We've had a lot of requests from FPV flying schools that hire quads out by the day, so I'd like us to build a 3-inch long range FPV quadcopter for them. Students will crash it every day. After a 1.5 m drop onto grass it should need no more than a new propeller. Propellers and the cell must swap by hand, and a cell put in backwards mustn't kill it. If a motor takes a knock, the workshop should replace the damaged bit, not the whole motor. We're planning on 1,200 a year at a build cost of about €150.

It flies on one 18650 cell, which the schools already own: 18.2 to 18.6 mm across, 65 to 65.3 mm long, 45 g, 3,000 mAh. I want 20 minutes of hover from that, so about 33 W at 3.7 V, and thrust of at least twice the take-off weight. Keep it under 75 g without the cell. It has to drop into a case pocket 200 x 200 x 90 mm with propellers and antennas on.

They have 2.4 GHz handsets and analogue 5.8 GHz goggles, and want a kilometre of control and picture in the open. It needs GPS so that lost ones get found. The camera is the usual 14 mm wide type with M2 threads in its sides, and the instructor should be able to set it anywhere from level to 15 degrees up. Shop-bought propellers with a 1.5 mm bore and two M2 holes 5 mm apart must fit, and so must shop-bought motors with four M2 holes on a 9 mm circle. Dry weather only, up to 35 °C, but it will sit switched on at a bench while someone talks.

**Design reasoning**

## What flying and falling ask

I plan on 66 g dry, so 111 g with the cell.

- Hover: 0.111 × 9.81 / 4 = 0.27 N a rotor.
- Energy: 33 W for 20 minutes is 11 Wh, or 3.0 Ah at 3.7 V. That is the whole cell, so mass matters more than peak power.
- Fall: 0.111 × 9.81 × 1.5 = 1.6 J. If grass and arm give 40 mm together, one motor takes about 41 N on average, and the 45 g cell pulls on its holder with 0.045 × 9.81 × 1.5 / 0.04 = 17 N. If the force rises evenly, the peaks are twice that: 82 N and 33 N.

## Fitting a 65 mm cell between four 3-inch discs

| Choice | Option | At the brief's limits | Result |
|---|---|---|---|
| Rotors | Square X, 135 mm diagonal | Discs pass 9.6 mm from the centre line, under 1 mm from the camera hood | Out |
| | Wide X, 135 mm diagonal, arms at 41° | 101.9 × 88.6 mm between axes; discs pass 12.8 mm from the centre line | Chosen |
| Cell | Across the body | With contacts and end walls it reaches 38 mm out; 9.3 mm off the middle the discs begin at 35.8 mm | Out |
| | Under the body | Needs legs about 20 mm long, and meets the ground first | Out |
| | Lengthwise on top | Beside the discs its holder stays within 10.4 mm of the centre line, about 3 mm from them | Chosen |
| Electronics | Stack of small boards | Lifts the cell, and needs power leads and a plug | Out |
| | One long board under the cell | The contacts solder straight to it | Chosen |
| Frame | Carbon laminate, 2.5 mm | About 6 g lighter, but cut M2 threads wear out in it, so it needs nuts | Out |
| | Nylon | As stiff only at about 8 mm thick | Out |
| | 7075-T6, 2.28 mm | About 16 g; takes threads, and bends where laminate splits | Chosen |

The rotor discs clear each other by 88.6 − 76.2 = 12.4 mm fore and aft.

## An arm that is mostly holes

The frame is one flat plate. Each arm has a slot and forks toward the body. The weakest section is about 35 mm in from the motor, where three strips add up to some 4.8 mm: 41 × 35 / (4.8 × 2.28² / 6) = 345 MPa. 7075-T6 yields near 500. With twist and corners I expect yield at about 50 N, still to be tested.

The four board screws thread into the plate, 2.28 mm deep. Motor, hood and GPS screws come from below. Motor screws are 4.5 mm long and stand 0.2 mm out of the foot, 0.5 mm under the windings. A 5 mm screw would touch.

## Motors that come apart

Each propeller sits directly on an outrunner with a 12 mm stator, nine teeth and twelve magnets. The air gap is 0.18 mm. At 11,420 rpm per volt the motor gives 0.84 mN m an ampere.

| Per rotor | Need | Available |
|---|---|---|
| Hover torque | 1.9 mN m, estimated | 4.2 mN m lasting at 5 A |
| Peak | 0.54 N, twice the weight | 5.9 mN m at 7 A, about 0.8 N at 20,000 rpm |
| Propeller grip | 5.9 mN m | about 40 N × 0.75 mm = 30 mN m |

There is no gearing. Two 1.5 × 4 × 2 mm ball bearings sit 4.7 mm apart between centres. A washer and clip under the lower one carry the thrust.

For repair, the shaft is pressed into the bell but only slides in the bearings (1.494 mm in 1.5). With the motor unscrewed and turned over on its leads, the clip comes off and the bell lifts out by hand. The other way round, with the shaft pressed into the bearings, each repair would push through the balls.

The bearings slide into the base too, with at least 0.004 mm to spare, under a weak retaining adhesive. Pressed in, they would change only together with base and windings. Thrust and landing both push them against the shoulder between them, so the adhesive has only to keep them from turning.

The propeller pushes onto the shaft. Three small ribs and a short tight band in its bore hold it, so it needs no screws.

## Holding the cell, and letting go of it

The holder's ends curl over the cell to a 17.9 mm mouth, so an 18.6 mm cell spreads them by 0.7 mm. The sides are low in the middle for fingers. I estimate 10 to 25 N to pull the cell out. The fall asks 17 N, up to 7 N more than the snap gives, so a hook-and-loop strap holds the cell down as well. It is 8 mm wide, 1 mm thick and weighs 0.4 g. It runs through a tunnel under the holder, 7 mm ahead of the middle to pass the side screws, and laps 23 mm over the cell. Of the 17 N it takes 17 × 30 / 37 = 14 N, or 7 N a side; the snap at the tail takes the other 3 N, and gives at least 5 N. At an estimated 7 N per square centimetre the lap holds 2.3 × 0.8 × 7 = 13 N, still to be tested. A 33 N peak would use all of it, and ask 6 N of the snap at the tail, which may give only 5 N. Left open, the strap can reach a propeller, so the handbook has it closed before arming.

The contacts' crowns stand 63.9 mm apart, so a 65 mm cell presses each back by about 0.5 mm.

## One board, cooled by the rotors

The board is 89 × 33 mm at its widest and 1.2 mm thick. It carries flight controller, motor drives, receiver, display and video transmitter on its underside. Spacers leave 4 mm over the frame, and the tallest socket takes 2.9. A guard blocks a reversed cell, and the controller holds the draw to 30 A. If the 5 V converter fails, control runs on from the cell, though picture and GPS are lost.

I estimate 29 K over the air in flight and 47 K disarmed on the bench: 82 °C on a 35 °C day. The holder sits on that board, so it is PA12. Fingers and a lithium cell come too close to that heat, so the controller drops the video transmitter to its lowest power while disarmed. The bench figure is for full power; what it comes down to has still to be worked out. A crashed craft then sends its picture less far, so a switch on the handset calls full power back when one is lost. The switch can't reach a craft that no longer hears the handset, so the controller also returns to full power by itself if the signal goes after arming. A flown craft would then heat up on the bench once its handset is off, so the handbook has the cell taken out first. People forget, so the controller must also cut back when the board is hot.

## Aerials at the nose, GPS at the tail

The video antenna stands on flexible coax that bends aside and springs back, leaning 20° aft. The receiver's dipole lies across the chin. The GPS sits at the far end from the video mast, its patch tilted 15° aft, so it lies level when the craft flies 15° nose down.

## Making 1,200 a year

The cost aim decides the plastics. Holder, hood and GPS mount have undercuts and cross holes, so each mould would need slides, paid back over only 1,200 pieces. They are sintered. Propellers and antenna shells have thin walls and close fits, and part simply, so they are moulded.

| Pieces | Material | Process | What it asks of the shape |
|---|---|---|---|
| Frame | 7075-T6 | Routed, tapped, anodised | Flat, rounded inner corners |
| Motor base, bell cap | 7075-T6 | Turned, milled, anodised | Close fits turned in one chucking |
| Laminations | M270-35A steel | Stamped | Six 0.35 mm sheets, keyed by a flat |
| Rotor ring | 11SMnPb30 steel | Turned, painted | Plain bore |
| Shaft | Stainless 420 | Turned, hardened, ground | Stepped for plunge grinding |
| Holder, hood, GPS mount | PA12 | Sintered, dyed | Main walls of about 1 mm or more |
| Contacts | Brass C260 | Stamped, plated | One strip, all bends one way across |
| Propellers | PA6 | Moulded | Blades at least 0.62 mm thick before they run out to their edges |
| Antenna cap, base | PC | Moulded | Draft, parted at the rim |
| Board, antenna discs | FR4 | Etched | Parts on the board's underside |

Bought: bearings, magnets, clips, screws, connectors, camera, GPS module, dipole, coax and cell strap.

## Leads, assembly and service

Three leads run along each arm under cloth tape, then rise to pads on top of the board's edge. The camera has three wires with a slack loop for tilting, the GPS has six.

1. Build the motors and screw them to the frame.
2. Solder sockets and contacts to the board; fit spacers, board and holder with four shared screws.
3. Build nose and tail as units and screw them on from below.
4. Plug in camera and GPS from the side, and both antennas through a frame window.
5. Solder and tape the leads, thread the cell strap under the holder, then push the propellers on.

## Check against the brief

| Target | Verdict |
|---|---|
| Under 75 g dry | Met: rated 66.4 g, which is my tally of about 66 g and the cell strap's 0.4 g |
| 200 × 200 × 90 mm | Met: 178 × 165 × 78 mm |
| 20 minutes at 33 W | Likely missed: it empties the cell, with no reserve, and at 9 A a cell gives less than its rated charge. Hover power must come down before the test |
| Twice the weight in thrust | To be tested; 4 × 0.8 / 1.09 = 2.9 by estimate, if the schools' cells can give 30 A, which we must ask |
| 1.5 m fall | Not shown: arm margin is about a fifth on the average force, but an 82 N peak would bend the arm. The peak must be worked out, and arms, strap lap and snap strengthened to suit, before the test; a 33 N peak is more than the snap alone gives, so the strap must be closed |
| Cell and propellers by hand | To be tested: by estimate 10 to 25 N for the cell, 40 N for a propeller |
| Reversed cell | To be tested |
| Motor repair | Partly met: bell and shaft change as a unit and the bearings singly, but base and windings only together, with three leads to resolder; either way the motor must come off the arm, and its tape may need cutting. Whether the bearings creep in their adhesive, and come out again undamaged seats and all, is to be tested. The stator must still be made to come off the base, or the buyer asked to take the two as one part |
| 2.4 GHz control, analogue 5.8 GHz picture, GPS | All fitted; 1 km range to be tested |
| Camera, level to 15° | To be tested: drawn for level to 20°, but at level the lens clears the dipole's clip by only 0.15 mm, less than sintering holds, so the clip must move down |
| Cell, propeller and motor patterns | Met: cradle 18.7 mm across, bay 71 mm long with sprung contacts; 1.5 mm shaft, M2 threads 5 mm apart; four 2.2 mm holes on a 9 mm circle |
| Dry weather, 35 °C, idle on the bench | No seals, as dry use allows; heat to be tested, 64 °C expected in flight, and on the bench 82 °C at full transmitter power and less at the lowest; the cell's own temperature must be worked out first |
| 1,200 a year, €150 | Not costed, which must be done before release; served by sintering, one board and four like motors |

Some weak spots stay open. The frame costs about 6 g over laminate. One failed function can mean a new board. With the 5 V converter dead, the 3.3 V rails keep only about 3.1 V by estimate, and each chip must be checked for that. The propellers have no guards, and can cut a student. Hoops would strike the ground first, 38 mm beyond the motors, and double the bending in the arms; so the handbook keeps everyone away from an armed craft, and has the propellers pulled off at the bench. Whether that is enough for schools is a question for the buyer; if not, hoops and stronger arms are needed. Several chips' pin assignments must be checked before boards are ordered.

design.py (build123d, millimetres) builds the pieces and their assembly, and ends with product, the parts list, where each made piece names the folder of its shop programs. Its other words: bodies: what moves as one, the first standing still; joins: how the copies of a body hold; joints: a tree, each at 0 in the pose drawn; flexible: thin and springy; cables: drawn only; order: each copy with the way it comes from, and how far; show: about six seconds of the product at work; in_place: wound, tied or threaded where it sits; yearly: how many are made in a year; spec: the ratings, loads, sizes and flows of such a product; drives: what moves each axis; tools: tool points with their payload; balances: it walks, flies, swims or balances; tolerances: datums, sizes and fits that matter, by piece. Part 1 of 2:

FILE: design.py
"""LionBee: 3-inch long-range quadcopter for one 18650 cell. The nose points to +y, the tail to -y."""
import math

from build123d import *


# ---- Layout ----
WHEELBASE, ARM_ANGLE = 135, 41
MOTOR_X, MOTOR_Y = (WHEELBASE / 2 * f(math.radians(ARM_ANGLE)) for f in (math.cos, math.sin))
# name, side in x, side in y, spin seen from above (1: anticlockwise), angle of the first blade
ROTORS = [("front left", -1, 1, 1, 88), ("front right", 1, 1, -1, 91), ("rear right", 1, -1, 1, 22), ("rear left", -1, -1, -1, 269)]
QUADRANTS = [(sx, sy) for _, sx, sy, _, _ in ROTORS]
STACK_W, STACK_L = 25.5, 82  # the board's mounting pattern, a diamond
SIDE_HOLES = [(-STACK_W / 2, 0), (STACK_W / 2, 0)]
END_HOLES = [(0, STACK_L / 2), (0, -STACK_L / 2)]

# ---- Screws: M2 button heads to ISO 7380 proportions ----
M2, M2_PITCH, M2_CLEAR, M2_CORE = 2, 0.4, 2.2, 1.6
HEAD_D, HEAD_H, HEAD_KEY = 3.5, 1.3, 1.3
SHORT_SCREW, MOUNT_SCREW = 4.5, 6.5
END_SCREW, SIDE_SCREW = 10, 12
SPACER_D, SPACER_H = 4, 4

# ---- Frame: corners are (x, y, radius), or (along, across, radius) from a motor's axis ----
FRAME_Z, FRAME_T = HEAD_H, 2.28
DECK = FRAME_Z + FRAME_T
NOSE_Y, TAIL_Y, END_HALF, BODY_HALF, END_R = 59.5, 52, 10.6, 11.5, 3.5
WAIST = (15.7, 6.6, 14)
ARM_EDGE = [(-39, -2.6, 40), (-14, -2.9, 40), (-6, -4.4, 3), (-3.4, -6.6, 2.6), (0, -5.2, 3), (4.6, -6.9, 3), (8, -2.9, 3), (11, -2.1, 1.5),
            (11, 2.1, 1.5), (8, 2.9, 3), (4.6, 6.9, 3), (0, 5.2, 3), (-3.4, 6.6, 2.6), (-6, 4.6, 3), (-16.5, 4.1, 30), (-31, 7, 30)]
ARM_ROOT = (BODY_HALF, 25, 4.5)
FORK_WINDOW = [(BODY_HALF, 3.2, 1.2), (22, 17.8, 30), (30, 25.3, 0.9), (BODY_HALF, 21.6, 4.5)]
ARM_SLOT = [(-36.2, 5.8, 0.9), (-29, 1.9, 15), (-21, -0.9, 15), (-6.4, -1.8, 1.5), (-6.4, 2.8, 1.5), (-16.5, 2.4, 30), (-29.5, 4.9, 15), (-35.4, 7.6, 0.9)]
# right halves of the windows under board and camera; the antenna plugs are reached through the fourth
BODY_WINDOWS = [[(9.2, -36, 2.5), (9.2, -24.5, 2.5)], [(9.2, -21.5, 2.5), (9.2, -1.5, 2.5)], [(9.2, 1.5, 2.5), (9.2, 21.5, 2.5)],
                [(9.2, 24.5, 2.5), (9.2, 43, 1), (3.6, 43, 1), (3.6, 38, 2.5)], [(7, 46, 2.5), (7, 54, 2.5)]]
SHAFT_RELIEF = 4
POD_HOLES = [(-8, 57), (8, 57)]
GPS_HOLES = [(-7.4, -48.6), (7.4, -48.6)]

# ---- Motor 1202, 9 teeth and 12 magnets; heights from the face of its foot ----
FOOT_PCD, FOOT_T, LUG_R, FOOT_WAIST_D, FOOT_BLEND = 9, 2, 1.9, 7.4, 1.7
FOOT_HOLES = [(FOOT_PCD / 2 * math.cos(math.radians(a)), FOOT_PCD / 2 * math.sin(math.radians(a))) for a in (45, 135, 225, 315)]
STEP_D, TUBE_D, TUBE_TOP, TUBE_BORE, LEAD_IN, LEAD_L = 6, 5, 6.7, 3.3, 0.15, 0.3
KEY_FLAT, TUBE_LEAD_IN = 0.15, 0.1  # a flat on the tube and in each lamination lines the slots up
BEARING_D, BEARING_H, RACE_D, BALLS, BALL_D, BALL_PCD = 4, 2, 2.25, 7, 0.7, 2.75  # 681X-ZZ
STATOR_D, STATOR_Z, SHEET_T, SHEETS, TEETH = 12, 3.6, 0.35, 6, 9
STATOR_BORE, YOKE_D, TOOTH_W, SHOE_T, SLOT_GAP = 5.04, 6.4, 1.2, 0.6, 1.1
STACK_H = SHEETS * SHEET_T
COIL_IN, COIL_OUT, COIL_W_IN, COIL_W_OUT, COIL_RISE = 3.3, 5.15, 2.2, 3.4, 0.8
BELL_D, RING_BORE, RING_Z, RING_H = 15.8, 14.4, 3.3, 3.4
MAGNETS, MAGNET_T, MAGNET_H, MAGNET_ARC, GLUE = 12, 1, 2.5, 24, 0.02  # north and south face the stator in turn
SEAM_Z = RING_Z + RING_H
SPIGOT_D, SPIGOT_H, CAP_BORE, CAP_ROOF = 14.44, 0.8, 13.2, 7
COMB_H, COMB_GAP = 0.5, 3.05  # teeth on the spigot space the magnets, which are magnetised after gluing
RIM_TOP, RIM_BORE, SPOKE_TOP, SPOKES, SPOKE_W, VENT_R = 8.3, 14.3, 7.8, 5, 1.2, 0.85
SEAT_D, SEAT_Z, PROP_PCD = 8.2, 9.8, 5
SHAFT_D, SHAFT_L, SHAFT_Z = 1.5, 16, -1.7
BEARING_PLAY = 0.006  # the shaft is ground to 1.5 f6 below its collar, and slides through both seated bearings by hand
JOURNAL_D = SHAFT_D - BEARING_PLAY
CAP_HOLE, CAP_PRESS, JOURNAL_TOP = 2, 0.015, 9.7  # the shaft swells where the cap holds it, to the smallest reamer's size
BEARING_SLIP = 0.004  # the bearings slide into the base, and a weak retaining adhesive holds them
BEARING_SEAT = BEARING_D + BEARING_SLIP
GROOVE_D, GROOVE_W, GROOVE_Z = 1.2, 0.5, -0.7  # for a DIN 6799 clip, size 1.2; as wide as the narrowest blade
CLIP_D, CLIP_T, WASHER_D, WASHER_BORE, WASHER_T = 3.25, 0.3, 2.2, 1.55, 0.3

# ---- Propeller 3 x 2 inch, three blades ----
PROP_PITCH, BLADES, HUB_D, HUB_H, HUB_HOLE = 50.8, 3, 10, 5, 2.05
HUB_BAND, HUB_DRAFT = (0.9, 3.7), 0.08  # the mould parts within the straight band; the hub narrows above and below it
CORING_Y, CORING_W, CORING_L, HUB_ROOF = 2.85, 1.7, 3.6, 1.2
# the bore clears the shaft; three crush ribs and a short band at its top grip it with about 40 N
HUB_BORE, RIB_R, RIB_CRUSH, GRIP_D, GRIP_Z = 1.52, 0.1, 0.05, 1.49, 3.2
HUB_LIMITS = [-0.035, 0.03]  # on the bore and the band
ROOT_ANGLE, CAMBER = 24, 0.045
# the aerofoil has a round nose, and its tail and tip run out to a thin edge; the tip is raked, and ends in a corner at the trailing edge
LEAST_WALL, BLADE_NOSE, BLADE_TAIL, BLADE_EDGE = 0.62, 0.9, 1.5, 0.22  # between nose and tail it keeps the least wall that nylon fills
# radius at the trailing edge, leading edge, trailing edge, height of the chord's middle, thickness, rake of the section
BLADE = [(3.8, 2.3, -2.5, 2.6, 1.5, 0), (5.5, 2.9, -3.8, 2.6, 1.2, 0), (8, 3.4, -5, 2.6, 1, 0), (11.5, 3.8, -5.8, 2.7, 0.9, 0), (15.5, 3.8, -5.7, 2.8, 0.8, 0),
         (20, 3.6, -5.3, 2.9, 0.75, 0), (26, 2.9, -4.8, 2.8, 0.7, 0), (31, 2, -4.6, 2.6, 0.65, 1), (34.5, 1.1, -4.4, 2.3, 0.62, 3), (36.5, 0.4, -4.3, 2.1, 0.55, 5),
         (37.4, -0.1, -4.3, 2, 0.4, 6), (37.85, -0.8, -4.3, 1.9, 0.25, 7)]

# ---- Motor leads and their wraps ----
LEAD_D, LEAD_PITCH, TAPE_T = 0.9, 1, 0.25
WRAP = [(-30.5, -2.75, 7.05), (-20.5, -2.9, 5)]  # along the arm, and its two edges there
LEADS_ACROSS = 1.2  # the middle lead, under the wrap
SLEEVE_U, SLEEVE_L, SLEEVE_Z = -8.8, 2.6, 1.5
BLOB_W, BLOB_H = 3, 1.3
# each phase's way from the wrap to the board's edge: x, y and the height over the frame
LEAD_RISES = [[(23, 19.8, 0.8), (18.8, 13.2, 3.3), (16, 9.6, 5.5)], [(21.5, 21, 0.7), (17.4, 17.6, 2.6), (15.8, 13.8, 5.5)],
              [(20.5, 23.3, 0.55), (16, 22.9, 1.2), (14.4, 21, 3.5), (14, 18.5, 5.7)]]

# ---- Main board ----
BOARD_T, BOARD_Z = 1.2, DECK + SPACER_H
BOARD_TOP = BOARD_Z + BOARD_T
BOARD_EDGE = [(16.4, 2.2, 2.6), (14.6, 3.8, 1), (14.6, 18.2, 1), (11.3, 20.4, 3), (11.3, 42.7, 1), (3.4, 42.7, 3), (1.5, 44.6, 2.6)]
MOTOR_PAD_X, MOTOR_PAD_YS = 12.9, (7.4, 11.6, 15.8)
AUX_HOLES, AUX_HOLE_D, TAIL_HOLE, TAIL_HOLE_D = [(9.7, -34.4), (9.7, -38.7)], 0.9, (-8.1, -37.7), 1.8
# JST SH side-entry sockets, 1.0 pitch: ways, x and y of the mouth, its turn from facing the nose
SH_PITCH, SH_DEPTH, SH_H, SH_PLUG_H, SH_PLUG_IN, SH_PLUG_OUT, SH_GRIP = 1, 4.25, 2.9, 1.9, 3, 1.8, 0.04
CAMERA_SOCKET, USB_SOCKET, GPS_SOCKET = (3, -7.6, 40.7, 0), (4, -10.4, -38.9, 90), (6, 3.6, -34, 180)
# snap-on micro coaxial sockets, U.FL
VIDEO_SOCKET, RADIO_SOCKET = (7.2, 39.4), (-1.6, 34.6)
COAX_BASE, COAX_BASE_H, COAX_POST_D, COAX_POST_H, COAX_PLUG_D, COAX_PLUG_H = 2.6, 0.35, 2, 1.25, 2.7, 2.2

# ---- Cell holder, for an 18650 cell of up to 18.6 x 65.3; heights from the board's top ----
CELL_Z, CRADLE_R, SHELL_R, SOLE_HALF, FLOOR_SLOT = 10.4, 9.35, 10.35, 6.4, 7.2
BAY_L, END_WALL, WALL_W, WALL_H, WALL_R, WALL_EDGE, WALL_BLEND = 71, 2.5, 16.4, 20.6, 2, 0.6, 4
SIDE_H, SIDE_L, GUSSET_H = 8.5, 36, 16
MOUTH_W, MOUTH_END = 17.9, 2.7  # the rising sides curl over the cell's ends, and it snaps in past them
SIDE_LUG_D, SIDE_LUG_H, END_LUG_D, END_LUG_H, END_SEAT_H = 4.4, 3.6, 6.4, 2.8, 2.4
LUG_FLARE, LUG_BLEND, LUG_EDGE, RAMP_H, RAMP_ANGLE, RAMP_R = 35, 2.8, 0.8, 6, 50, 4.5  # each end lug flares into its wall, and sweeps up it round the screw's head
LUG_HOLE = 2.4  # ISO 273 medium
WALL_HOLE_D, WALL_HOLE_PITCH, SLOT_W, WINDOW_Z, WINDOW_H, WINDOW_R = 2, 10, 6.8, 6.8, 7, 0.8
RECESS_H, RECESS_LOW, RECESS_HIGH = 18.3, 0.3, 0.6  # the contact leans into the recess, whose floor shares its load
NOTCH_H = 0.4  # 0.1 under the strip: the end screw clamps the wall on the contact's foot

# ---- Cell contacts: a leaf with a rolled top and a bow, which a 65 cell presses back 0.55, with 7 N ----
CONTACT_W, CONTACT_T = 6.4, 0.5
CONTACT_FOOT, PIN_Y, PIN_W, PIN_PITCH, PIN_HOLE_D = 1.2, 1.95, 0.8, 4.6, 1.05  # two pins through the board place each contact
PIN_HOLES = [(sx * PIN_PITCH / 2, sy * (BAY_L / 2 + PIN_Y)) for sx, sy in QUADRANTS]
# the strip's middle line from the pins' tips: a straight, then a bend's radius and angle. Pins, foot, back and roll, neck, bow, lip.
# The lip lands on the back just past the longest cell, and the bow is then a stiff arch that stops a knocked cell.
CONTACT_RUN = [(0.8, 0.65, 90), (0.9, 0.75, -90), (14.7, 1, 195), (0.5, 1, -41), (0.5, 8, 60), (0.5, 0.8, -45)]
CONTACT_TIP = 0.7

# ---- Cell strap, which laps over the cell; heights from the board's top ----
STRAP_Y, STRAP_W, STRAP_T, STRAP_LAP_Z = 7, 8, 1, 14.9
TUNNEL_W, TUNNEL_H, TUNNEL_SLOT = 8.4, 1.2, 9.6  # under the holder, whose floor slot widens there to leave no thin edge
# right-hand corners of the strap's outside and inside, and the angle over the cell's axis from which it lies on the cell
STRAP_OUTSIDE, STRAP_INSIDE, STRAP_ANGLE = [(7.7, 0.2), (11.57, 7.8)], [(7.1, TUNNEL_H), (10.5, 7.9)], 16.6

# ---- Camera and its pod; places are the product's y and z ----
CAMERA_Y, CAMERA_Z, CAMERA_TILT, MOST_TILT = 52, 11.4, 8, 20
CAMERA_W, CAMERA_H, CAMERA_R, CAMERA_BACK, CAMERA_FRONT, CAMERA_THREAD = 14, 12, 1.5, 4, 1.8, 3
BARREL_D, LENS_D, LENS_START, LENS_END, GLASS_D, GLASS_T = 8, 9.6, 6.6, 10.4, 7.4, 1.4
LENS_RINGS, LENS_RING_H = (2.6, 1.7, 0.8), 0.7
POD_WALL, POD_CHEEK = 1.2, 9.2
# y, then (half width, z) of the keel, the bilge, the shoulder and the roof
POD_SECTIONS = [(39, (9.4, 1.5), (10.2, 5.5), (8.6, 20.4), (4.6, 26.2)), (67, (7.9, 1.5), (8.9, 5.5), (7.8, 16.6), (4.2, 20.4))]
POD_SIDE = [(46, DECK), (45.6, 10), (43.4, 13.5), (44.2, 19.5), (40, 22), (40, 27), (57, 27), (60.4, 21.5), (63.3, 17.5), (65.5, 6.8), (64.6, 4.2),
            (61.4, 1.5), (NOSE_Y + 0.2, 1.5), (NOSE_Y + 0.2, DECK)]
POD_WINDOW = [(45.4, 15.4), (48.6, 15.4), (48.6, 10), (47.4, 10), (45.4, 13)]
ROOF_STEPS, ROOF_STEP_Y, ROOF_STEP_L = 8, 44.5, 1.9
POD_GROOVES, POD_GROOVE_W, POD_GROOVE_DEPTH = [((50.2, 8.1), (48.9, 10.2)), ((47.8, 7.8), (46.2, 10))], 0.6, 0.3
POD_BOSS_D, POD_BOSS_L, POD_BOSS_H, POD_BOSS_PEAK, PILOT_D = 5, 6.6, 4.8, 2.4, 1.6
DIPOLE_Y, DIPOLE_Z, DIPOLE_L, DIPOLE_D, CLIP_L, CLIP_OD = 62, 4.7, 55, 1.1, 10.4, 3.5
DIPOLE_HUB_D, DIPOLE_HUB_L, CLIP_SLIT, PRINT_PLAY = 1.6, 3, 0.9, 0.3

# ---- Video antenna; lengths along its stem from where it leaves the pod's roof ----
MAST_Y, MAST_Z, MAST_LEAN, MAST_D, MAST_GRIP = 42.2, 25.4, 20, 2, 4.5
STEM_D, MAST_SQUEEZE = 1.37, 0.2  # flexible coax bonded in a sleeve: the mast bends aside and springs back, and the pod grips it against a pull
RADOME_AT, RADOME_D, RADOME_H, RADOME_WALL, RADOME_DRAFT = 42.4, 15.4, 11.2, 1.25, 1.5
PANEL_DEPTH, PANEL_ARC, PANEL_Z, CROWN_D, CROWN_H = 0.25, 62, 1.8, 12.6, 0.7
FLUTE_DEPTH, FLUTE_ARC, FLUTE_Z, NOTCH_DEPTH = 0.12, 12, 1, 0.75
DISC_T, DISC_SPIGOT_H, COLLAR_D, COLLAR_H, COLLAR_NOTCH_W, COLLAR_NOTCH_H = 1.3, 1.2, 5.4, 3.4, 1.6, 0.6
# two etched discs: the arms' ring current radiates horizontally and the gap between them vertically, a quarter period apart
ELEMENT_D, ELEMENT_T, ELEMENT_GAP, FEED_D = 11.8, 1, 3, 0.4
UPPER_ELEMENT_Z = DISC_SPIGOT_H + ELEMENT_T + ELEMENT_GAP

# ---- GPS and its mount; the pocket's origin is the lower edge of its closed end ----
GPS_Y, GPS_Z, GPS_TILT = -74.1, 1.6, 15
POCKET_W, POCKET_L, POCKET_H, POCKET_WALL, POCKET_WINDOW = 14.4, 20, 6.7, 1, 11.4
GPS_W, GPS_L, GPS_H, PATCH_H = 12.2, 16, 4.4, 2
TONGUE_W, TONGUE_L, TONGUE_GAP, BARB_H, BARB_L = 5, 14, 0.5, 0.7, 1.6
EAR_D, EAR_H, PLATE_L = 5.4, 4.4, 9
KEEL_W, KEEL_L = 3.4, 18  # two keels carry the pocket's floor into the plate


def on_arm(along, across, sx=1, sy=1):
    """The (x, y) of a place given from a motor's axis, outward along its arm and across toward the nearer end of the body."""
    c, s = math.cos(math.radians(ARM_ANGLE)), math.sin(math.radians(ARM_ANGLE))
    return sx * (MOTOR_X + along * c - across * s), sy * (MOTOR_Y + along * s + across * c)


def flipped(corners, sx, sy):
    """Corners mirrored into another quadrant, still running the same way round."""
    return [(sx * x, sy * y, r) for x, y, r in corners][::sx * sy]


def rounded(corners):
    """A face through corners (x, y, radius)."""
    with BuildSketch(mode=Mode.PRIVATE) as sketch:
        with BuildLine():
            FilletPolyline(*[c[:2] for c in corners], radius=[c[2] for c in corners], close=True)
        make_face()
    face = sketch.sketch.face()
    return face if face.normal_at().Z > 0 else -face


def frame_outline():
    arm = [WAIST, *[(*on_arm(u, v), r) for u, v, r in ARM_EDGE], ARM_ROOT]
    nose, tail = arm + [(END_HALF, NOSE_Y, END_R)], arm + [(END_HALF, TAIL_Y, END_R)]
    return rounded(nose + flipped(nose, -1, 1) + flipped(tail, -1, -1) + flipped(tail, 1, -1))


def frame_windows():
    """Those of the arms, and those of the body."""
    slot = [(*on_arm(u, v), r) for u, v, r in ARM_SLOT]
    return [rounded(flipped(c, *q)) for c in (FORK_WINDOW, slot) for q in QUADRANTS], [rounded(half + flipped(half, -1, 1)) for half in BODY_WINDOWS]


MOTOR_AXES = [on_arm(0, 0, *q) for q in QUADRANTS]
MOTOR_HOLES = [on_arm(u, v, *q) for q in QUADRANTS for u, v in FOOT_HOLES]
FRAME_HOLES = {M2_CLEAR: MOTOR_HOLES + POD_HOLES + GPS_HOLES, M2: SIDE_HOLES + END_HOLES, SHAFT_RELIEF: MOTOR_AXES}


def make_frame():
    outline, (arm_windows, body_windows) = frame_outline(), frame_windows()
    with BuildPart() as frame:
        with BuildSketch():
            add(outline)
            add(arm_windows + body_windows, mode=Mode.SUBTRACT)
            for d, places in FRAME_HOLES.items():
                with Locations(*places):
                    Circle(d / 2, mode=Mode.SUBTRACT)
        extrude(amount=FRAME_T)
    return frame.part


def foot_outline():
    with BuildSketch(mode=Mode.PRIVATE) as foot:
        Circle(FOOT_WAIST_D / 2)
        with Locations(*FOOT_HOLES):
            Circle(LUG_R)
        fillet([v for v in foot.vertices() if min(abs(v.X), abs(v.Y)) > 0.1 and abs(math.hypot(v.X, v.Y) - FOOT_WAIST_D / 2) < 0.01], FOOT_BLEND)
    return foot.sketch.face()


def make_motor_base():
    outline = foot_outline()
    with BuildPart() as base:
        extrude(outline, amount=FOOT_T, dir=(0, 0, 1))
        with BuildSketch(Plane.XZ):
            Polygon((0, 0), (STEP_D / 2, 0), (STEP_D / 2, STATOR_Z), (TUBE_D / 2, STATOR_Z), (TUBE_D / 2, TUBE_TOP - LEAD_L), (TUBE_D / 2 - TUBE_LEAD_IN, TUBE_TOP),
                    (0, TUBE_TOP), align=None)
        revolve(axis=Axis.Z)
        with Locations((TUBE_D / 2 - KEY_FLAT, 0, STATOR_Z)):
            Box(TUBE_D, TUBE_D, TUBE_TOP, align=(Align.MIN, Align.CENTER, Align.MIN), mode=Mode.SUBTRACT)
        with BuildSketch(Plane.XZ):  # two bearing seats and the shoulder between them
            seat = [(BEARING_SEAT / 2 + LEAD_IN, 0), (BEARING_SEAT / 2, LEAD_L), (BEARING_SEAT / 2, BEARING_H), (TUBE_BORE / 2, BEARING_H)]
            Polygon((0, 0), *seat, *[(r, TUBE_TOP - z) for r, z in seat[::-1]], (0, TUBE_TOP), align=None)
        revolve(axis=Axis.Z, mode=Mode.SUBTRACT)
        with Locations(*FOOT_HOLES):
            Hole(M2 / 2)
    return base.part


def stator_slot():
    """The room between two teeth, about +x, open through the rim."""
    with BuildSketch(mode=Mode.PRIVATE) as slot:
        Circle(STATOR_D / 2 - SHOE_T)
        Circle(YOKE_D / 2, mode=Mode.SUBTRACT)
        reach = STATOR_D * math.tan(math.pi / TEETH)
        Polygon((0, 0), (STATOR_D, -reach), (STATOR_D, reach), align=None, mode=Mode.INTERSECT)
        for side in (1, -1):
            Rectangle(2 * STATOR_D, TOOTH_W, rotation=side * 180 / TEETH, mode=Mode.SUBTRACT)
        with Locations((STATOR_D / 2, 0)):
            Rectangle(4 * SHOE_T, SLOT_GAP)
    return slot.sketch.face()


def stator_bore():
    with BuildSketch(mode=Mode.PRIVATE) as bore:
        Circle(STATOR_BORE / 2)
        with Locations((STATOR_BORE / 2 - KEY_FLAT, 0)):
            Rectangle(STATOR_BORE, STATOR_BORE, align=(Align.MIN, Align.CENTER), mode=Mode.SUBTRACT)
    return bore.sketch.face()


def make_lamination():
    slot, bore = stator_slot(), stator_bore()
    with BuildPart() as sheet:
        with BuildSketch():
            Circle(STATOR_D / 2)
            add(bore, mode=Mode.SUBTRACT)
            with PolarLocations(0, TEETH, 180 / TEETH):
                add(slot, mode=Mode.SUBTRACT)
        extrude(amount=SHEET_T)
    return sheet.part


def make_winding():
    """Eleven turns on each tooth, three phases in delta; each coil is one solid"""
    with BuildPart(mode=Mode.PRIVATE) as coil:
        for r, w in ((COIL_IN, COIL_W_IN), (COIL_OUT, COIL_W_OUT)):
            with BuildSketch(Plane.YZ.offset(r)):
                RectangleRounded(w, STACK_H + 2 * COIL_RISE, COIL_RISE)
        loft()
        Box(STATOR_D, TOOTH_W, STACK_H, mode=Mode.SUBTRACT)
    with BuildPart() as winding:
        with PolarLocations(0, TEETH):
            add(coil.part)
        with BuildSketch(Plane.XY.offset(-STACK_H / 2 - COIL_RISE - 0.1)):  # the crossovers from coil to coil
            Circle(COIL_IN + 0.5)
            Circle(STEP_D / 2 + 0.1, mode=Mode.SUBTRACT)
        extrude(amount=0.5)
    return winding.part


def make_ring(outside, bore, height):
    """Washers, spacers and sleeves."""
    with BuildPart() as ring:
        with BuildSketch():
            Circle(outside / 2)
            Circle(bore / 2, mode=Mode.SUBTRACT)
        extrude(amount=height)
    return ring.part


def make_bearing_outer_ring():
    """With its balls and its two shields as one solid"""
    with BuildPart() as ring:
        Cylinder(BEARING_D / 2, BEARING_H)
        chamfer(ring.edges().filter_by(GeomType.CIRCLE), LEAD_IN)
        Hole(RACE_D / 2 + 0.03)
        Cylinder((BALL_PCD + BALL_D) / 2 - 0.12, BEARING_H - 0.5, mode=Mode.SUBTRACT)
        with PolarLocations(BALL_PCD / 2, BALLS):
            Sphere(BALL_D / 2, rotation=(0, 0, 90))
    return ring.part


def make_bearing_inner_ring():
    with BuildPart() as ring:
        Cylinder(RACE_D / 2, BEARING_H)
        Hole(SHAFT_D / 2)
        Torus(BALL_PCD / 2, BALL_D / 2 + 0.01, mode=Mode.SUBTRACT)
    return ring.part


def make_rotor_ring():
    with BuildPart() as ring:
        with BuildSketch():
            Circle(BELL_D / 2)
            Circle(RING_BORE / 2, mode=Mode.SUBTRACT)
        extrude(amount=RING_H)
        chamfer(ring.faces().sort_by(Axis.Z)[-1].edges(), LEAD_IN)
    return ring.part


def make_magnet():
    with BuildPart() as magnet:
        with BuildSketch(Plane.XZ):
            with Locations((RING_BORE / 2 - GLUE, 0)):
                Rectangle(MAGNET_T, MAGNET_H, align=(Align.MAX, Align.MIN))
        revolve(axis=Axis.Z, revolution_arc=MAGNET_ARC)
    return magnet.part


def cap_vents():
    with BuildSketch(mode=Mode.PRIVATE) as vents:
        Circle(CAP_BORE / 2)
        Circle(SEAT_D / 2, mode=Mode.SUBTRACT)
        with PolarLocations(BELL_D / 4, SPOKES):
            Rectangle(BELL_D / 2, SPOKE_W, mode=Mode.SUBTRACT)
        fillet(vents.vertices(), VENT_R)
    return vents.sketch


PROP_HOLES = [(PROP_PCD / 2, 0), (0, PROP_PCD / 2), (-PROP_PCD / 2, 0), (0, -PROP_PCD / 2)]


def make_bell_cap():
    vents, low = cap_vents(), SEAM_Z - SPIGOT_H
    with BuildPart() as cap:
        with BuildSketch(Plane.XZ):
            Polygon((CAP_HOLE / 2, CAP_ROOF), (CAP_BORE / 2, CAP_ROOF), (CAP_BORE / 2, low - COMB_H), (SPIGOT_D / 2 - LEAD_IN, low - COMB_H), (SPIGOT_D / 2, low),
                    (SPIGOT_D / 2, SEAM_Z), (BELL_D / 2 - LEAD_IN, SEAM_Z), (BELL_D / 2, SEAM_Z + LEAD_IN), (BELL_D / 2, RIM_TOP), (RIM_BORE / 2, RIM_TOP),
                    (RIM_BORE / 2, SPOKE_TOP), (SEAT_D / 2, SPOKE_TOP), (SEAT_D / 2, SEAT_Z), (CAP_HOLE / 2, SEAT_Z), align=None)
        revolve(axis=Axis.Z)
        extrude(vents, amount=SEAT_Z, dir=(0, 0, 1), mode=Mode.SUBTRACT)
        with BuildSketch(Plane.XY.offset(low)):
            with PolarLocations(RING_BORE / 2, MAGNETS, MAGNET_ARC / 2):
                Rectangle(2 * MAGNET_T, COMB_GAP)
        extrude(amount=-COMB_H, mode=Mode.SUBTRACT)
        with Locations(*PROP_HOLES):
            Hole(M2 / 2, 2 * SEAT_Z)
    return cap.part


def shaft_profile():
    """Points (radius, length from the clip's end) of the ground surface. The collar stops the press in the cap, and rides on the upper bearing."""
    journal, r, swell = JOURNAL_D / 2, SHAFT_D / 2, (CAP_HOLE + CAP_PRESS) / 2
    race, low, high = TUBE_TOP - SHAFT_Z, CAP_ROOF - SHAFT_Z, JOURNAL_TOP - SHAFT_Z
    return [(journal, 0), (journal, race), (RACE_D / 2, race), (RACE_D / 2, low), (swell, low), (swell, high - LEAD_L), (r, high), (r, SHAFT_L)]


def make_motor_shaft():
    groove = GROOVE_Z - SHAFT_Z
    with BuildPart() as shaft:
        with BuildSketch(Plane.XZ):
            Polygon((0, 0), (SHAFT_D / 2 - LEAD_IN, 0), (JOURNAL_D / 2, LEAD_L), *shaft_profile()[1:-1], (SHAFT_D / 2, SHAFT_L - LEAD_L), (SHAFT_D / 2 - LEAD_IN, SHAFT_L),
                    (0, SHAFT_L), align=None)
        revolve(axis=Axis.Z)
        with BuildSketch(Plane.XY.offset(groove)):
            Circle(SHAFT_D)
            Circle(GROOVE_D / 2, mode=Mode.SUBTRACT)
        extrude(amount=GROOVE_W, mode=Mode.SUBTRACT)
    return shaft.part


def make_shaft_clip():
    with BuildPart() as clip:
        with BuildSketch():
            Circle(CLIP_D / 2)
            Circle(GROOVE_D / 2, mode=Mode.SUBTRACT)
            Rectangle(CLIP_D, 0.85 * GROOVE_D, align=(Align.MIN, Align.CENTER), mode=Mode.SUBTRACT)
        extrude(amount=CLIP_T)
    return clip.part


def blade_section(r, lead, trail, z, thick, rake):
    """One section's plane, and in it the points of its upper face, camber line and lower face, from the leading edge back."""
    slope, chord = min(PROP_PITCH / (2 * math.pi * r), math.tan(math.radians(ROOT_ANGLE))), lead - trail
    middle = lambda s: chord * ((0.5 - s) * slope + CAMBER * (4 * s * (1 - s) - 0.5))
    height = lambda s, t: t * math.hypot(1, slope - CAMBER * (4 - 8 * s))
    nose, tail = min(BLADE_NOSE / chord, 0.2), 1 - min(BLADE_TAIL / chord, 0.35)
    fore, aft = (min(max(share * thick, LEAST_WALL), thick) for share in (0.85, 0.6))
    stations = [(0, 0), (nose / 4, 0.62 * fore), (nose, fore), ((2 * nose + tail) / 3, thick), ((nose + 2 * tail) / 3, (2 * thick + aft) / 3), (tail, aft), (1, BLADE_EDGE)]
    plane = Plane(Location((r, trail, z), (0, 0, rake)) * Plane.YZ.location)
    return plane, [[((1 - s) * chord, middle(s) + side * height(s, t) / 2) for s, t in stations] for side in (1, 0, -1)]


def make_propeller_ccw():
    with BuildPart(mode=Mode.PRIVATE) as blade:
        for row in BLADE:
            plane, (upper, _, lower) = blade_section(*row)
            with BuildSketch(plane):
                with BuildLine():
                    Spline(*upper[::-1], *lower[1:])
                    Line(lower[-1], upper[-1])
                make_face()
        loft()
    with BuildPart() as propeller:
        with BuildSketch(Plane.XZ):
            Polygon((0, 0), (HUB_D / 2 - HUB_DRAFT, 0), *[(HUB_D / 2, z) for z in HUB_BAND], (HUB_D / 2 - HUB_DRAFT, HUB_H), (0, HUB_H), align=None)
        revolve(axis=Axis.Z)
        with PolarLocations(0, BLADES):
            add(blade.part)
        for d, top in ((HUB_BORE, GRIP_Z), (GRIP_D, HUB_H)):  # T-mount: a push fit on the 1.5 shaft, and two M2 holes 5 apart
            with BuildSketch():
                Circle(d / 2)
                with PolarLocations(SHAFT_D / 2 - RIB_CRUSH + RIB_R, 3, 90):
                    Circle(RIB_R, mode=Mode.SUBTRACT)
            extrude(amount=top, mode=Mode.SUBTRACT)
        Cone(HUB_BORE / 2 + LEAD_IN, HUB_BORE / 2 - LEAD_IN, 2 * LEAD_L, align=(Align.CENTER, Align.CENTER, Align.MIN), mode=Mode.SUBTRACT)
        with Locations(*PROP_HOLES[::2]):
            Hole(HUB_HOLE / 2)
        with BuildSketch():
            with Locations((0, CORING_Y), (0, -CORING_Y)):
                SlotOverall(CORING_L, CORING_W)
        extrude(amount=HUB_H - HUB_ROOF, taper=1, mode=Mode.SUBTRACT)
    return propeller.part


def make_propeller_cw():
    right_hand = make_propeller_ccw()
    with BuildPart() as propeller:
        add(right_hand)
        mirror(about=Plane.XZ, mode=Mode.REPLACE)
    return propeller.part


def make_arm_wrap(hand=1):
    """Cloth tape round an arm and its three leads; x runs along the arm from the motor's axis."""
    top, half = FRAME_T + LEAD_D + 0.1, 1.5 * LEAD_PITCH + 0.1
    with BuildPart() as wrap:
        for grow, mode in ((TAPE_T, Mode.ADD), (0, Mode.SUBTRACT)):
            for u, v0, v1 in WRAP:
                corners = [(v0 - grow, -grow), (v1 + grow, -grow), (v1 + grow, FRAME_T + grow), (LEADS_ACROSS + half + grow / 4, top + grow),
                           (LEADS_ACROSS - half - grow / 4, top + grow), (v0 - grow, FRAME_T + grow)]
                with BuildSketch(Plane.YZ.offset(u)) as section:
                    Polygon(*[(hand * v, z) for v, z in corners][::hand], align=None)
                    if grow:
                        fillet(section.vertices(), grow)
            loft(ruled=True, mode=mode)
    return wrap.part


def make_lead_sleeve():
    with BuildPart() as sleeve:
        with BuildSketch(Plane.YZ):
            SlotOverall(2 * LEAD_PITCH + LEAD_D + 3 * TAPE_T, LEAD_D + 3 * TAPE_T)
            SlotOverall(2 * LEAD_PITCH + LEAD_D + 0.1, LEAD_D + 0.1, mode=Mode.SUBTRACT)
        extrude(amount=SLEEVE_L / 2, both=True)
    return sleeve.part


def make_solder_joint():
    with BuildPart() as blob:
        with BuildSketch(Plane.XZ):
            Ellipse(BLOB_W / 2, BLOB_H)
            Rectangle(BLOB_W, BLOB_W, align=Align.MIN, mode=Mode.INTERSECT)
        revolve(axis=Axis.Z)
    return blob.part


def board_outline():
    return rounded([c for q in ((1, 1), (-1, 1), (-1, -1), (1, -1)) for c in flipped(BOARD_EDGE, *q)])


def make_main_board():
    outline = board_outline()
    with BuildPart() as board:
        extrude(outline, amount=BOARD_T, dir=(0, 0, 1))
        with Locations(*SIDE_HOLES, *END_HOLES):
            Hole(M2_CLEAR / 2)
        for d, places in ((AUX_HOLE_D, AUX_HOLES), (TAIL_HOLE_D, [TAIL_HOLE]), (PIN_HOLE_D, PIN_HOLES)):
            with Locations(*places):
                Hole(d / 2)
    return board.part


def make_sh_socket(ways):
    """Hangs under z = 0, its mouth at y = 0 and facing +y."""
    with BuildPart() as socket:
        Box((ways + 2) * SH_PITCH, SH_DEPTH, SH_H, align=(Align.CENTER, Align.MAX, Align.MAX))
        with Locations((0, 0, -SH_H / 2)):
            Box((ways + 1) * SH_PITCH, SH_PLUG_IN, SH_PLUG_H, align=(Align.CENTER, Align.MAX, Align.CENTER), mode=Mode.SUBTRACT)
    return socket.part


def make_sh_plug(ways):
    with BuildPart() as plug:
        with Locations((0, 0, -SH_H / 2)):
            Box((ways + 1) * SH_PITCH + SH_GRIP, SH_PLUG_IN, SH_PLUG_H, align=(Align.CENTER, Align.MAX, Align.CENTER))
            Box((ways + 2) * SH_PITCH, SH_PLUG_OUT, SH_PLUG_H + 0.4, align=(Align.CENTER, Align.MIN, Align.CENTER))
    return plug.part


def make_coax_socket():
    with BuildPart() as socket:
        Box(COAX_BASE, COAX_BASE, COAX_BASE_H, align=(Align.CENTER, Align.CENTER, Align.MAX))
        Cylinder(COAX_POST_D / 2, COAX_POST_H, align=(Align.CENTER, Align.CENTER, Align.MAX))
    return socket.part


def make_coax_plug():
    with BuildPart() as plug:
        with BuildSketch(Plane.XY.offset(-COAX_BASE_H)):
            Circle(COAX_PLUG_D / 2)
        extrude(amount=COAX_BASE_H - COAX_PLUG_H)
        with Locations((0, 0, -COAX_PLUG_H)):
            Box(1.4, 3, 1.3, align=(Align.CENTER, Align.MIN, Align.MIN))  # the cable's crimp
        Cylinder(COAX_POST_D / 2, COAX_POST_H, align=(Align.CENTER, Align.CENTER, Align.MAX), mode=Mode.SUBTRACT)
    return plug.part


def end_lug():
    """The lug at the nose's end, rooted in the wall behind its rounded edge."""
    outer, screw, half = BAY_L / 2 + END_WALL, STACK_L / 2, END_LUG_D / 2
    root, flare, rise = outer - WALL_EDGE, math.tan(math.radians(LUG_FLARE)), math.tan(math.radians(RAMP_ANGLE))
    neck, ramp_foot = root + (SOLE_HALF - 0.2 - half) * flare, outer + (RAMP_H - END_LUG_H) / rise
    with BuildPart(mode=Mode.PRIVATE) as lug:
        with BuildSketch():
            with BuildLine():
                side = [(half, screw), (half, neck), (SOLE_HALF - 0.2, root)]
                FilletPolyline(*side, *[(-x, y) for x, y in side[::-1]], radius=[LUG_BLEND, 0, 0, LUG_BLEND])
                ThreePointArc((-half, screw), (0, screw + half), (half, screw))
            make_face()
        extrude(amount=2 * RAMP_H)
        with BuildSketch(Plane.YZ):
            with BuildLine():
                FilletPolyline((STACK_L, END_LUG_H), (ramp_foot, END_LUG_H), (ramp_foot - 2 * RAMP_H / rise, END_LUG_H + 2 * RAMP_H), (STACK_L, 3 * RAMP_H),
                               radius=[0, RAMP_R, 0, 0], close=True)
            make_face()
        extrude(amount=SOLE_HALF, both=True, mode=Mode.SUBTRACT)
        top = lug.faces().filter_by(lambda face: face.normal_at().Z > 0.1)
        fillet([e for e in top.edges() if e.bounding_box().size.Y > 0.01], LUG_EDGE)
    return lug.part


def make_cell_holder():
    outer = BAY_L / 2 + END_WALL
    flank = math.radians(34)  # where the sole's flanks meet the shell, below the cell's axis
    foot = (SHELL_R * math.cos(flank), CELL_Z - SHELL_R * math.sin(flank))
    lug = end_lug()
    with BuildPart() as holder:
        with BuildSketch(Plane.XZ) as section:
            with Locations((0, CELL_Z)):
                Circle(SHELL_R)
            Polygon((-SOLE_HALF, 0), (SOLE_HALF, 0), foot, (-foot[0], foot[1]), align=None)
            with Locations((0, WALL_H)):
                RectangleRounded(WALL_W, WALL_H - SIDE_H, WALL_R, align=(Align.CENTER, Align.MAX))
                Rectangle(WALL_W, WALL_R, align=(Align.CENTER, Align.MIN), mode=Mode.SUBTRACT)
            fillet([v for v in section.vertices() if CELL_Z + 1 < v.Y < WALL_H - WALL_R - 0.1], WALL_BLEND)
        extrude(amount=outer, both=True)
        fillet([e for e in holder.edges() if abs(e.center().Y) > outer - 0.1 and e.center().Z > 0.1], WALL_EDGE)
        with PolarLocations(0, 2):
            add(lug)
        with BuildSketch(Plane.YZ):  # low sides, which rise to brace the end walls
            half = [(SIDE_L / 2, SIDE_H), (BAY_L / 2, GUSSET_H), (BAY_L / 2, 2 * WALL_H)]
            Polygon(*half, *[(-y, z) for y, z in half[::-1]], align=None)
        extrude(amount=2 * SHELL_R, both=True, mode=Mode.SUBTRACT)
        with BuildSketch(Plane.XY.offset(CELL_Z)) as mouth:
            Rectangle(MOUTH_W, BAY_L)
            chamfer(mouth.vertices(), MOUTH_END)
        extrude(amount=WALL_H, mode=Mode.SUBTRACT)
        with BuildSketch():
            SlotCenterToCenter(STACK_W, SIDE_LUG_D)
        extrude(amount=SIDE_LUG_H)
        with BuildSketch(Plane.XZ):
            with Locations((0, CELL_Z)):
                Circle(CRADLE_R)
            Rectangle(FLOOR_SLOT, CELL_Z)
        extrude(amount=BAY_L / 2, both=True, mode=Mode.SUBTRACT)
        for end in (1, -1):
            with BuildSketch(Plane(origin=(0, end * BAY_L / 2, 0), x_dir=(-end, 0, 0), z_dir=(0, end, 0))):
                with Locations((0, WINDOW_Z)):
                    RectangleRounded(SLOT_W, WINDOW_H, WINDOW_R, align=(Align.CENTER, Align.MIN))
                with Locations((0, CELL_Z)), GridLocations(WALL_HOLE_PITCH, WALL_HOLE_PITCH, 2, 2):
                    Circle(WALL_HOLE_D / 2)
            extrude(amount=2 * END_WALL, mode=Mode.SUBTRACT)
            with Locations((0, end * (BAY_L + END_WALL) / 2)):
                Box(SLOT_W, END_WALL, 2 * NOTCH_H, mode=Mode.SUBTRACT)
            with BuildSketch(Plane.YZ):
                recess = [(0, 0), (RECESS_LOW, 0), (RECESS_HIGH, RECESS_H), (0, RECESS_H)]
                Polygon(*[(end * (BAY_L / 2 + y), z) for y, z in recess][::end], align=None)
            extrude(amount=SLOT_W / 2, both=True, mode=Mode.SUBTRACT)
        with Locations(*[(x, y, RAMP_H) for x, y in END_HOLES]):
            CounterBoreHole(LUG_HOLE / 2, HEAD_D / 2 + 0.25, RAMP_H - END_SEAT_H)
        with Locations(*SIDE_HOLES):
            Hole(LUG_HOLE / 2, SIDE_LUG_H)
        with Locations((0, STRAP_Y)):  # the strap's tunnel
            Box(2 * SHELL_R, TUNNEL_W, 2 * TUNNEL_H, mode=Mode.SUBTRACT)
            Box(TUNNEL_SLOT, TUNNEL_W, CELL_Z, mode=Mode.SUBTRACT)
    return holder.part


def make_cell_contact():
    """y runs outward from the end wall's inner face, z up from the board."""
    with BuildPart() as contact:
        with BuildSketch(Plane.YZ):
            with BuildLine():
                here, way = Vector(PIN_Y, -BOARD_T), Vector(0, 1)
                for straight, radius, angle in CONTACT_RUN:
                    bend = JernArc(Line(here, here + way * straight) @ 1, way, radius, angle)
                    here, way = bend @ 1, bend % 1
                Line(here, here + way * CONTACT_TIP)
            trace(line_width=CONTACT_T)
        extrude(amount=CONTACT_W / 2, both=True)
        with BuildSketch(Plane.XZ.offset(-CONTACT_FOOT)):
            Rectangle(CONTACT_W, CONTACT_W)
            with GridLocations(PIN_PITCH, 0, 2, 1):
                Rectangle(PIN_W, CONTACT_W, mode=Mode.SUBTRACT)
        extrude(amount=-END_WALL, mode=Mode.SUBTRACT)
    return contact.part


def make_cell_strap():
    """Closed round the cell and its holder, with the lap on top."""
    c, s = math.cos(math.radians(STRAP_ANGLE)), math.sin(math.radians(STRAP_ANGLE))
    with BuildPart() as strap:
        with BuildSketch(Plane.XZ):
            with Locations((0, CELL_Z)):
                Circle(CRADLE_R + 2 * STRAP_T)
            with Locations((0, STRAP_LAP_Z)):
                Rectangle(4 * CRADLE_R, 2 * CRADLE_R, align=(Align.CENTER, Align.MIN), mode=Mode.INTERSECT)
        extrude(amount=STRAP_W / 2, both=True)
        for corners, r, mode in ((STRAP_OUTSIDE, CRADLE_R + STRAP_T, Mode.ADD), (STRAP_INSIDE, CRADLE_R, Mode.SUBTRACT)):
            side = [*corners, (r * c, CELL_Z + r * s)]
            with BuildSketch(Plane.XZ):
                with BuildLine():
                    Polyline(*[(-x, z) for x, z in side[::-1]], *side)
                    ThreePointArc(side[-1], (0, CELL_Z + r), (-r * c, CELL_Z + r * s))
                make_face()
            extrude(amount=STRAP_W / 2, both=True, mode=mode)
    return strap.part


def make_camera():
    """Looks along +y from the axis of its two side threads."""
    with BuildPart() as camera:
        with BuildSketch(Plane.XZ.offset(CAMERA_BACK)):
            RectangleRounded(CAMERA_W, CAMERA_H, CAMERA_R)
        extrude(amount=-CAMERA_BACK - CAMERA_FRONT)
        with BuildSketch():
            Polygon((0, CAMERA_FRONT), (BARREL_D / 2, CAMERA_FRONT), (BARREL_D / 2, LENS_START), (LENS_D / 2, LENS_START), (LENS_D / 2, LENS_END - 0.4),
                    (LENS_D / 2 - 0.4, LENS_END), (GLASS_D / 2, LENS_END), (GLASS_D / 2, LENS_END - GLASS_T), (0, LENS_END - GLASS_T), align=None)
        revolve(axis=Axis.Y)
        for k, r in enumerate(LENS_RINGS, 1):  # the stops behind the glass
            with BuildSketch(Plane.XZ.offset(GLASS_T - LENS_END)):
                Circle(r)
            extrude(amount=k * LENS_RING_H, mode=Mode.SUBTRACT)
        with Locations(Plane.YZ.offset(CAMERA_W / 2), Plane.ZY.offset(CAMERA_W / 2)):
            Hole(M2 / 2, CAMERA_THREAD)
    return camera.part


def make_camera_lens():
    with BuildPart() as lens:
        with BuildSketch():
            with BuildLine():
                Polyline((0, GLASS_T), (0, 0), (GLASS_D / 2, 0), (GLASS_D / 2, GLASS_T / 3))
                TangentArc((0, GLASS_T), (GLASS_D / 2, GLASS_T / 3), tangent=(1, 0))
            make_face()
        revolve(axis=Axis.Y)
    return lens.part


MAST = Location((0, MAST_Y, MAST_Z), (MAST_LEAN, 0, 0))


def pod_skin(inset):
    """The hood's body, or with an inset the room in it."""
    with BuildPart(mode=Mode.PRIVATE) as skin:
        for y, *half in POD_SECTIONS:
            with BuildSketch(Plane.XZ.offset(-y)) as section:
                Polygon(*half, *[(-x, z) for x, z in half[::-1]], align=None)
                if inset:
                    offset(amount=-inset, kind=Kind.INTERSECTION)
                fillet(section.vertices(), POD_WALL + 1.2 - inset)
        loft(ruled=True)
    return skin.part

def make_camera_pod():
    skin, room = pod_skin(0), pod_skin(POD_WALL)
    (y0, *_, (_, z0)), (y1, *_, (_, z1)) = POD_SECTIONS
    roof = lambda y: z0 + (z1 - z0) * (y - y0) / (y1 - y0)
    under_grooves = pod_skin(POD_GROOVE_DEPTH)
    with BuildPart(mode=Mode.PRIVATE) as grooves:
        with BuildSketch(Plane.YZ):
            for low, high in POD_GROOVES:
                SlotArc(Edge.make_line(low, high), POD_GROOVE_W)
        extrude(amount=CAMERA_W, both=True)
        add(under_grooves, mode=Mode.SUBTRACT)
    with BuildPart() as pod:
        add(skin)
        add([room, grooves.part], mode=Mode.SUBTRACT)
        with BuildSketch(Plane(MAST).offset(-MAST_GRIP)):  # the video antenna's socket, under the roof
            with Locations((0, 0.4)):
                RectangleRounded(6, 5, 1)
        extrude(amount=2 * MAST_GRIP)
        add(skin, mode=Mode.INTERSECT)
        for z, height, taper in ((DECK, POD_BOSS_H, 0), (DECK + POD_BOSS_H, POD_BOSS_PEAK, 36)):  # screw bosses, which swell the cheeks and slope back into them
            with BuildSketch(Plane.XY.offset(z)):
                with Locations(*[(x, y - (POD_BOSS_L - POD_BOSS_D) / 2) for x, y in POD_HOLES]):
                    SlotOverall(POD_BOSS_L, POD_BOSS_D, rotation=90)
            extrude(amount=height, taper=taper)
        with BuildSketch(Plane(origin=(0, CAMERA_Y, CAMERA_Z), x_dir=(1, 0, 0), z_dir=(0, 1, 0)).rotated((MOST_TILT, 0, 0)).offset(CAMERA_FRONT + PRINT_PLAY)):
            with Locations((0, CAMERA_H / 4)):  # room in the bosses for the camera's lower half to swing
                RectangleRounded(CAMERA_W + PRINT_PLAY, CAMERA_H / 2 + 2 * PRINT_PLAY, CAMERA_R)
        extrude(amount=-CAMERA_BACK, mode=Mode.SUBTRACT)
        for side in (-1, 1):
            with BuildSketch(Plane.YZ.offset(side * CAMERA_W / 2)):  # pads that the camera is clamped between
                with Locations((CAMERA_Y, CAMERA_Z)):
                    Circle(HEAD_D / 2 + 1.1)
            extrude(amount=side * (POD_CHEEK - CAMERA_W / 2))
        with BuildSketch(Plane.YZ):  # the dipole's clip stands on the chin
            with Locations((DIPOLE_Y, DIPOLE_Z)):
                Circle(CLIP_OD / 2)
                Rectangle(CLIP_OD - 0.6, DIPOLE_Z - 2, align=(Align.CENTER, Align.MAX))
        extrude(amount=CLIP_L / 2, both=True)
        with BuildSketch(Plane.YZ):
            Polygon(*POD_SIDE[::-1], align=None)
            Polygon(*POD_WINDOW[::-1], align=None, mode=Mode.SUBTRACT)
            for y in (ROOF_STEP_Y + k * ROOF_STEP_L for k in range(ROOF_STEPS)):
                low = roof(y + ROOF_STEP_L - 0.2)
                Polygon((y, low), (y + ROOF_STEP_L, low), (y + ROOF_STEP_L, low + 1), (y, low + 1), align=None, mode=Mode.SUBTRACT)
        extrude(amount=CAMERA_W, both=True, mode=Mode.INTERSECT)
        with BuildSketch(Plane.YZ):
            with Locations((CAMERA_Y, CAMERA_Z)):
                Circle(M2_CLEAR / 2)
            with Locations((DIPOLE_Y, DIPOLE_Z)):
                Circle((DIPOLE_D + PRINT_PLAY) / 2)
        extrude(amount=CAMERA_W, both=True, mode=Mode.SUBTRACT)
        for side in (1, -1):
            with BuildSketch(Plane.YZ.offset(side * POD_CHEEK)):
                with Locations((CAMERA_Y, CAMERA_Z)):
                    Circle(HEAD_D / 2 + 0.25)
            extrude(amount=side * POD_WALL, mode=Mode.SUBTRACT)
        with Locations((0, DIPOLE_Y, DIPOLE_Z)):  # the dipole's arms are threaded through the cheeks and pushed into the slit; a nest takes its hub
            Box(CLIP_L, CLIP_OD, CLIP_SLIT, align=(Align.CENTER, Align.MAX, Align.CENTER), mode=Mode.SUBTRACT)
            nest_l, nest_d = DIPOLE_HUB_L + PRINT_PLAY, DIPOLE_HUB_D + PRINT_PLAY
            Cylinder(nest_d / 2, nest_l, rotation=(0, 90, 0), mode=Mode.SUBTRACT)
            Box(nest_l, CLIP_OD, nest_d, align=(Align.CENTER, Align.MAX, Align.CENTER), mode=Mode.SUBTRACT)
        with BuildSketch(Plane(MAST)):  # the socket squeezes the stem's sleeve; the slit lets the coax in with its plug on
            Circle((MAST_D - MAST_SQUEEZE) / 2)
            Rectangle(STEM_D, 2 * MAST_D, align=(Align.CENTER, Align.MAX))
        extrude(amount=1.5 * MAST_GRIP, both=True, mode=Mode.SUBTRACT)
        with BuildSketch(Plane.XY.offset(DECK)):
            with Locations(*POD_HOLES):
                Circle(PILOT_D / 2)
        extrude(amount=POD_BOSS_H, mode=Mode.SUBTRACT)
    return pod.part


def make_dipole():
    with BuildPart() as dipole:
        Cylinder(DIPOLE_D / 2, DIPOLE_L, rotation=(0, 90, 0))
        Cylinder(DIPOLE_HUB_D / 2, DIPOLE_HUB_L, rotation=(0, 90, 0))
    return dipole.part


def make_antenna_stem():
    top = RADOME_AT + DISC_SPIGOT_H
    with BuildPart() as stem:
        with BuildSketch(Plane.XY.offset(-MAST_GRIP)):
            Circle(STEM_D / 2)
        extrude(amount=MAST_GRIP + top)
        with BuildSketch(Plane.XY.offset(top)):  # the centre conductor, tinned
            Circle(FEED_D / 2)
        extrude(amount=2 * ELEMENT_T + ELEMENT_GAP + 0.3)
    return stem.part


def make_antenna_element():
    return make_ring(ELEMENT_D, FEED_D + 0.1, ELEMENT_T)


def radome_radius(z):
    return RADOME_D / 2 - z * math.tan(math.radians(RADOME_DRAFT))


def radome_room():
    top = RADOME_H - CROWN_H - 0.8
    with BuildPart(mode=Mode.PRIVATE) as room:
        Cone(radome_radius(0) - RADOME_WALL, radome_radius(top) - RADOME_WALL, top, align=(Align.CENTER, Align.CENTER, Align.MIN))
        fillet(room.edges().sort_by(Axis.Z)[-1], 0.6)
    return room.part


def make_antenna_cap():
    room, shoulder = radome_room(), RADOME_H - CROWN_H
    with BuildPart() as cap:
        with BuildSketch(Plane.XZ):
            Polygon((0, 0), (radome_radius(0), 0), (radome_radius(shoulder - 0.5), shoulder - 0.5), (radome_radius(shoulder) - 0.5, shoulder),
                    (CROWN_D / 2, shoulder), (CROWN_D / 2 - 0.8, RADOME_H), (0, RADOME_H), align=None)
        revolve(axis=Axis.Z)
        for middle in (90, 210, 330):  # three sunk panels, and between them three ribs with two flutes each, which end in notches
            cuts = [(middle, PANEL_ARC, PANEL_Z, PANEL_DEPTH)] + [(middle + 60 + a, FLUTE_ARC, z, depth) for a in (-11, 11)
                                                                  for z, depth in ((FLUTE_Z, FLUTE_DEPTH), (shoulder - 0.6, NOTCH_DEPTH))]
            for at, arc, z, depth in cuts:
                with BuildSketch(Plane.XZ.rotated((0, 0, at - arc / 2))):
                    Polygon((radome_radius(z) - depth, z), (RADOME_D, z), (RADOME_D, RADOME_H), (radome_radius(RADOME_H) - depth, RADOME_H), align=None)
                revolve(axis=Axis.Z, revolution_arc=arc, mode=Mode.SUBTRACT)
        add(room, mode=Mode.SUBTRACT)
    return cap.part


def make_antenna_base():
    spigot, bore = radome_radius(DISC_SPIGOT_H) - RADOME_WALL - 0.03, MAST_D / 2 + 0.03
    with BuildPart() as base:
        with BuildSketch(Plane.XZ) as section:
            Polygon((bore, -DISC_T - COLLAR_H), (COLLAR_D / 2 - 0.6, -DISC_T - COLLAR_H), (COLLAR_D / 2 - 0.1, 0.5 - DISC_T - COLLAR_H), (COLLAR_D / 2, -DISC_T),
                    (RADOME_D / 2 - 0.8, -DISC_T), (RADOME_D / 2 - 0.02, -0.6), (RADOME_D / 2, 0), (spigot + 0.03, 0), (spigot, DISC_SPIGOT_H - 0.3),
                    (spigot - 0.3, DISC_SPIGOT_H), (spigot - 1, DISC_SPIGOT_H), (spigot - 1.05, 0), (bore, 0), align=None)
            fillet([section.vertices().sort_by_distance((*corner, 0))[0] for corner in ((COLLAR_D / 2, -DISC_T), (spigot - 1.05, 0))], 0.4)
        revolve(axis=Axis.Z)
        with BuildSketch(Plane.XY.offset(-DISC_T - COLLAR_H)):
            with PolarLocations(COLLAR_D / 2, 2):
                Rectangle(COLLAR_D - MAST_D - 1.2, COLLAR_NOTCH_W)
        extrude(amount=COLLAR_NOTCH_H, taper=3, mode=Mode.SUBTRACT)
    return base.part


POCKET = Location((0, GPS_Y, GPS_Z), (GPS_TILT, 0, 0))
ON_DECK = POCKET.inverse() * Pos(0, 0, DECK)  # the frame's top, as the pocket sees it


def make_gps_mount():
    ear_y, catch = GPS_HOLES[0][1], POCKET_WALL + GPS_L + PRINT_PLAY
    with BuildPart() as mount:
        with BuildSketch(Plane(ON_DECK)):
            with Locations((0, ear_y)):
                SlotCenterToCenter(2 * GPS_HOLES[1][0], EAR_D)
                Rectangle(POCKET_W, PLATE_L, align=(Align.CENTER, Align.MAX))
                with GridLocations(TONGUE_W + 2 * TONGUE_GAP + KEEL_W, 0, 2, 1):
                    Rectangle(KEEL_W, KEEL_L, align=(Align.CENTER, Align.MAX))
            with Locations(*GPS_HOLES):
                Circle(PILOT_D / 2, mode=Mode.SUBTRACT)
        extrude(amount=EAR_H)
        with BuildSketch(Plane.XZ):
            RectangleRounded(POCKET_W, POCKET_H, 0.8, align=(Align.CENTER, Align.MIN))
        extrude(amount=-POCKET_L)
        with Locations((0, POCKET_WALL, POCKET_WALL)):
            Box(GPS_W + PRINT_PLAY, POCKET_L + 4, GPS_H + PRINT_PLAY, align=(Align.CENTER, Align.MIN, Align.MIN), mode=Mode.SUBTRACT)
        with BuildSketch(Plane.XY.offset(POCKET_WALL)):  # a tongue in the floor snaps up behind the module; the plate under its tip is its stop
            with Locations((0, catch - TONGUE_L)):
                Rectangle(TONGUE_W + 2 * TONGUE_GAP, TONGUE_L + BARB_L + 2 * TONGUE_GAP, align=(Align.CENTER, Align.MIN))
        extrude(amount=-POCKET_WALL - BARB_H - PRINT_PLAY, mode=Mode.SUBTRACT)
        with BuildSketch(Plane.YZ):
            Polygon((catch - TONGUE_L, 0), (catch + BARB_L, 0), (catch + BARB_L, POCKET_WALL), (catch + 0.3, POCKET_WALL + BARB_H), (catch, POCKET_WALL + BARB_H),
                    (catch, POCKET_WALL), (catch - TONGUE_L, POCKET_WALL), align=None)
        extrude(amount=TONGUE_W / 2, both=True)
        with BuildSketch(Plane.XY.offset(POCKET_H)):
            with Locations((0, POCKET_WALL + 0.8)):
                RectangleRounded(POCKET_WINDOW, POCKET_WINDOW + 0.6, 1.2, align=(Align.CENTER, Align.MIN))
        extrude(amount=-2 * POCKET_WALL, mode=Mode.SUBTRACT)
    return mount.part


def make_gps_module():
    with BuildPart() as gps:
        Box(GPS_W, GPS_L, GPS_H - PATCH_H, align=(Align.CENTER, Align.MIN, Align.MIN))  # board, shield and socket
        with BuildSketch(Plane.XY.offset(GPS_H - PATCH_H)):
            RectangleRounded(GPS_W, GPS_W + 1, 1, align=(Align.CENTER, Align.MIN))
        extrude(amount=PATCH_H)
    return gps.part


def make_screw(length):
    with BuildPart() as screw:
        with BuildSketch(Plane.XZ):
            with BuildLine():
                Polyline((0.55 * HEAD_D / 2, HEAD_H), (0, HEAD_H), (0, -length), (M2_CORE / 2, -length), (M2 / 2, 0.2 - length), (M2 / 2, 0), (HEAD_D / 2, 0), (HEAD_D / 2, 0.3))
                RadiusArc((HEAD_D / 2, 0.3), (0.55 * HEAD_D / 2, HEAD_H), -HEAD_D / 2)
            make_face()
        revolve(axis=Axis.Z)
        with BuildSketch(Plane.XY.offset(HEAD_H)):
            RegularPolygon(HEAD_KEY / 2, 6, major_radius=False)
        extrude(amount=-0.9, mode=Mode.SUBTRACT)
    return screw.part


# ---- Places ----
ARMS = [Location((*on_arm(0, 0, sx, sy), DECK), (0, 0, math.degrees(math.atan2(sy * MOTOR_Y, sx * MOTOR_X)))) for sx, sy in QUADRANTS]
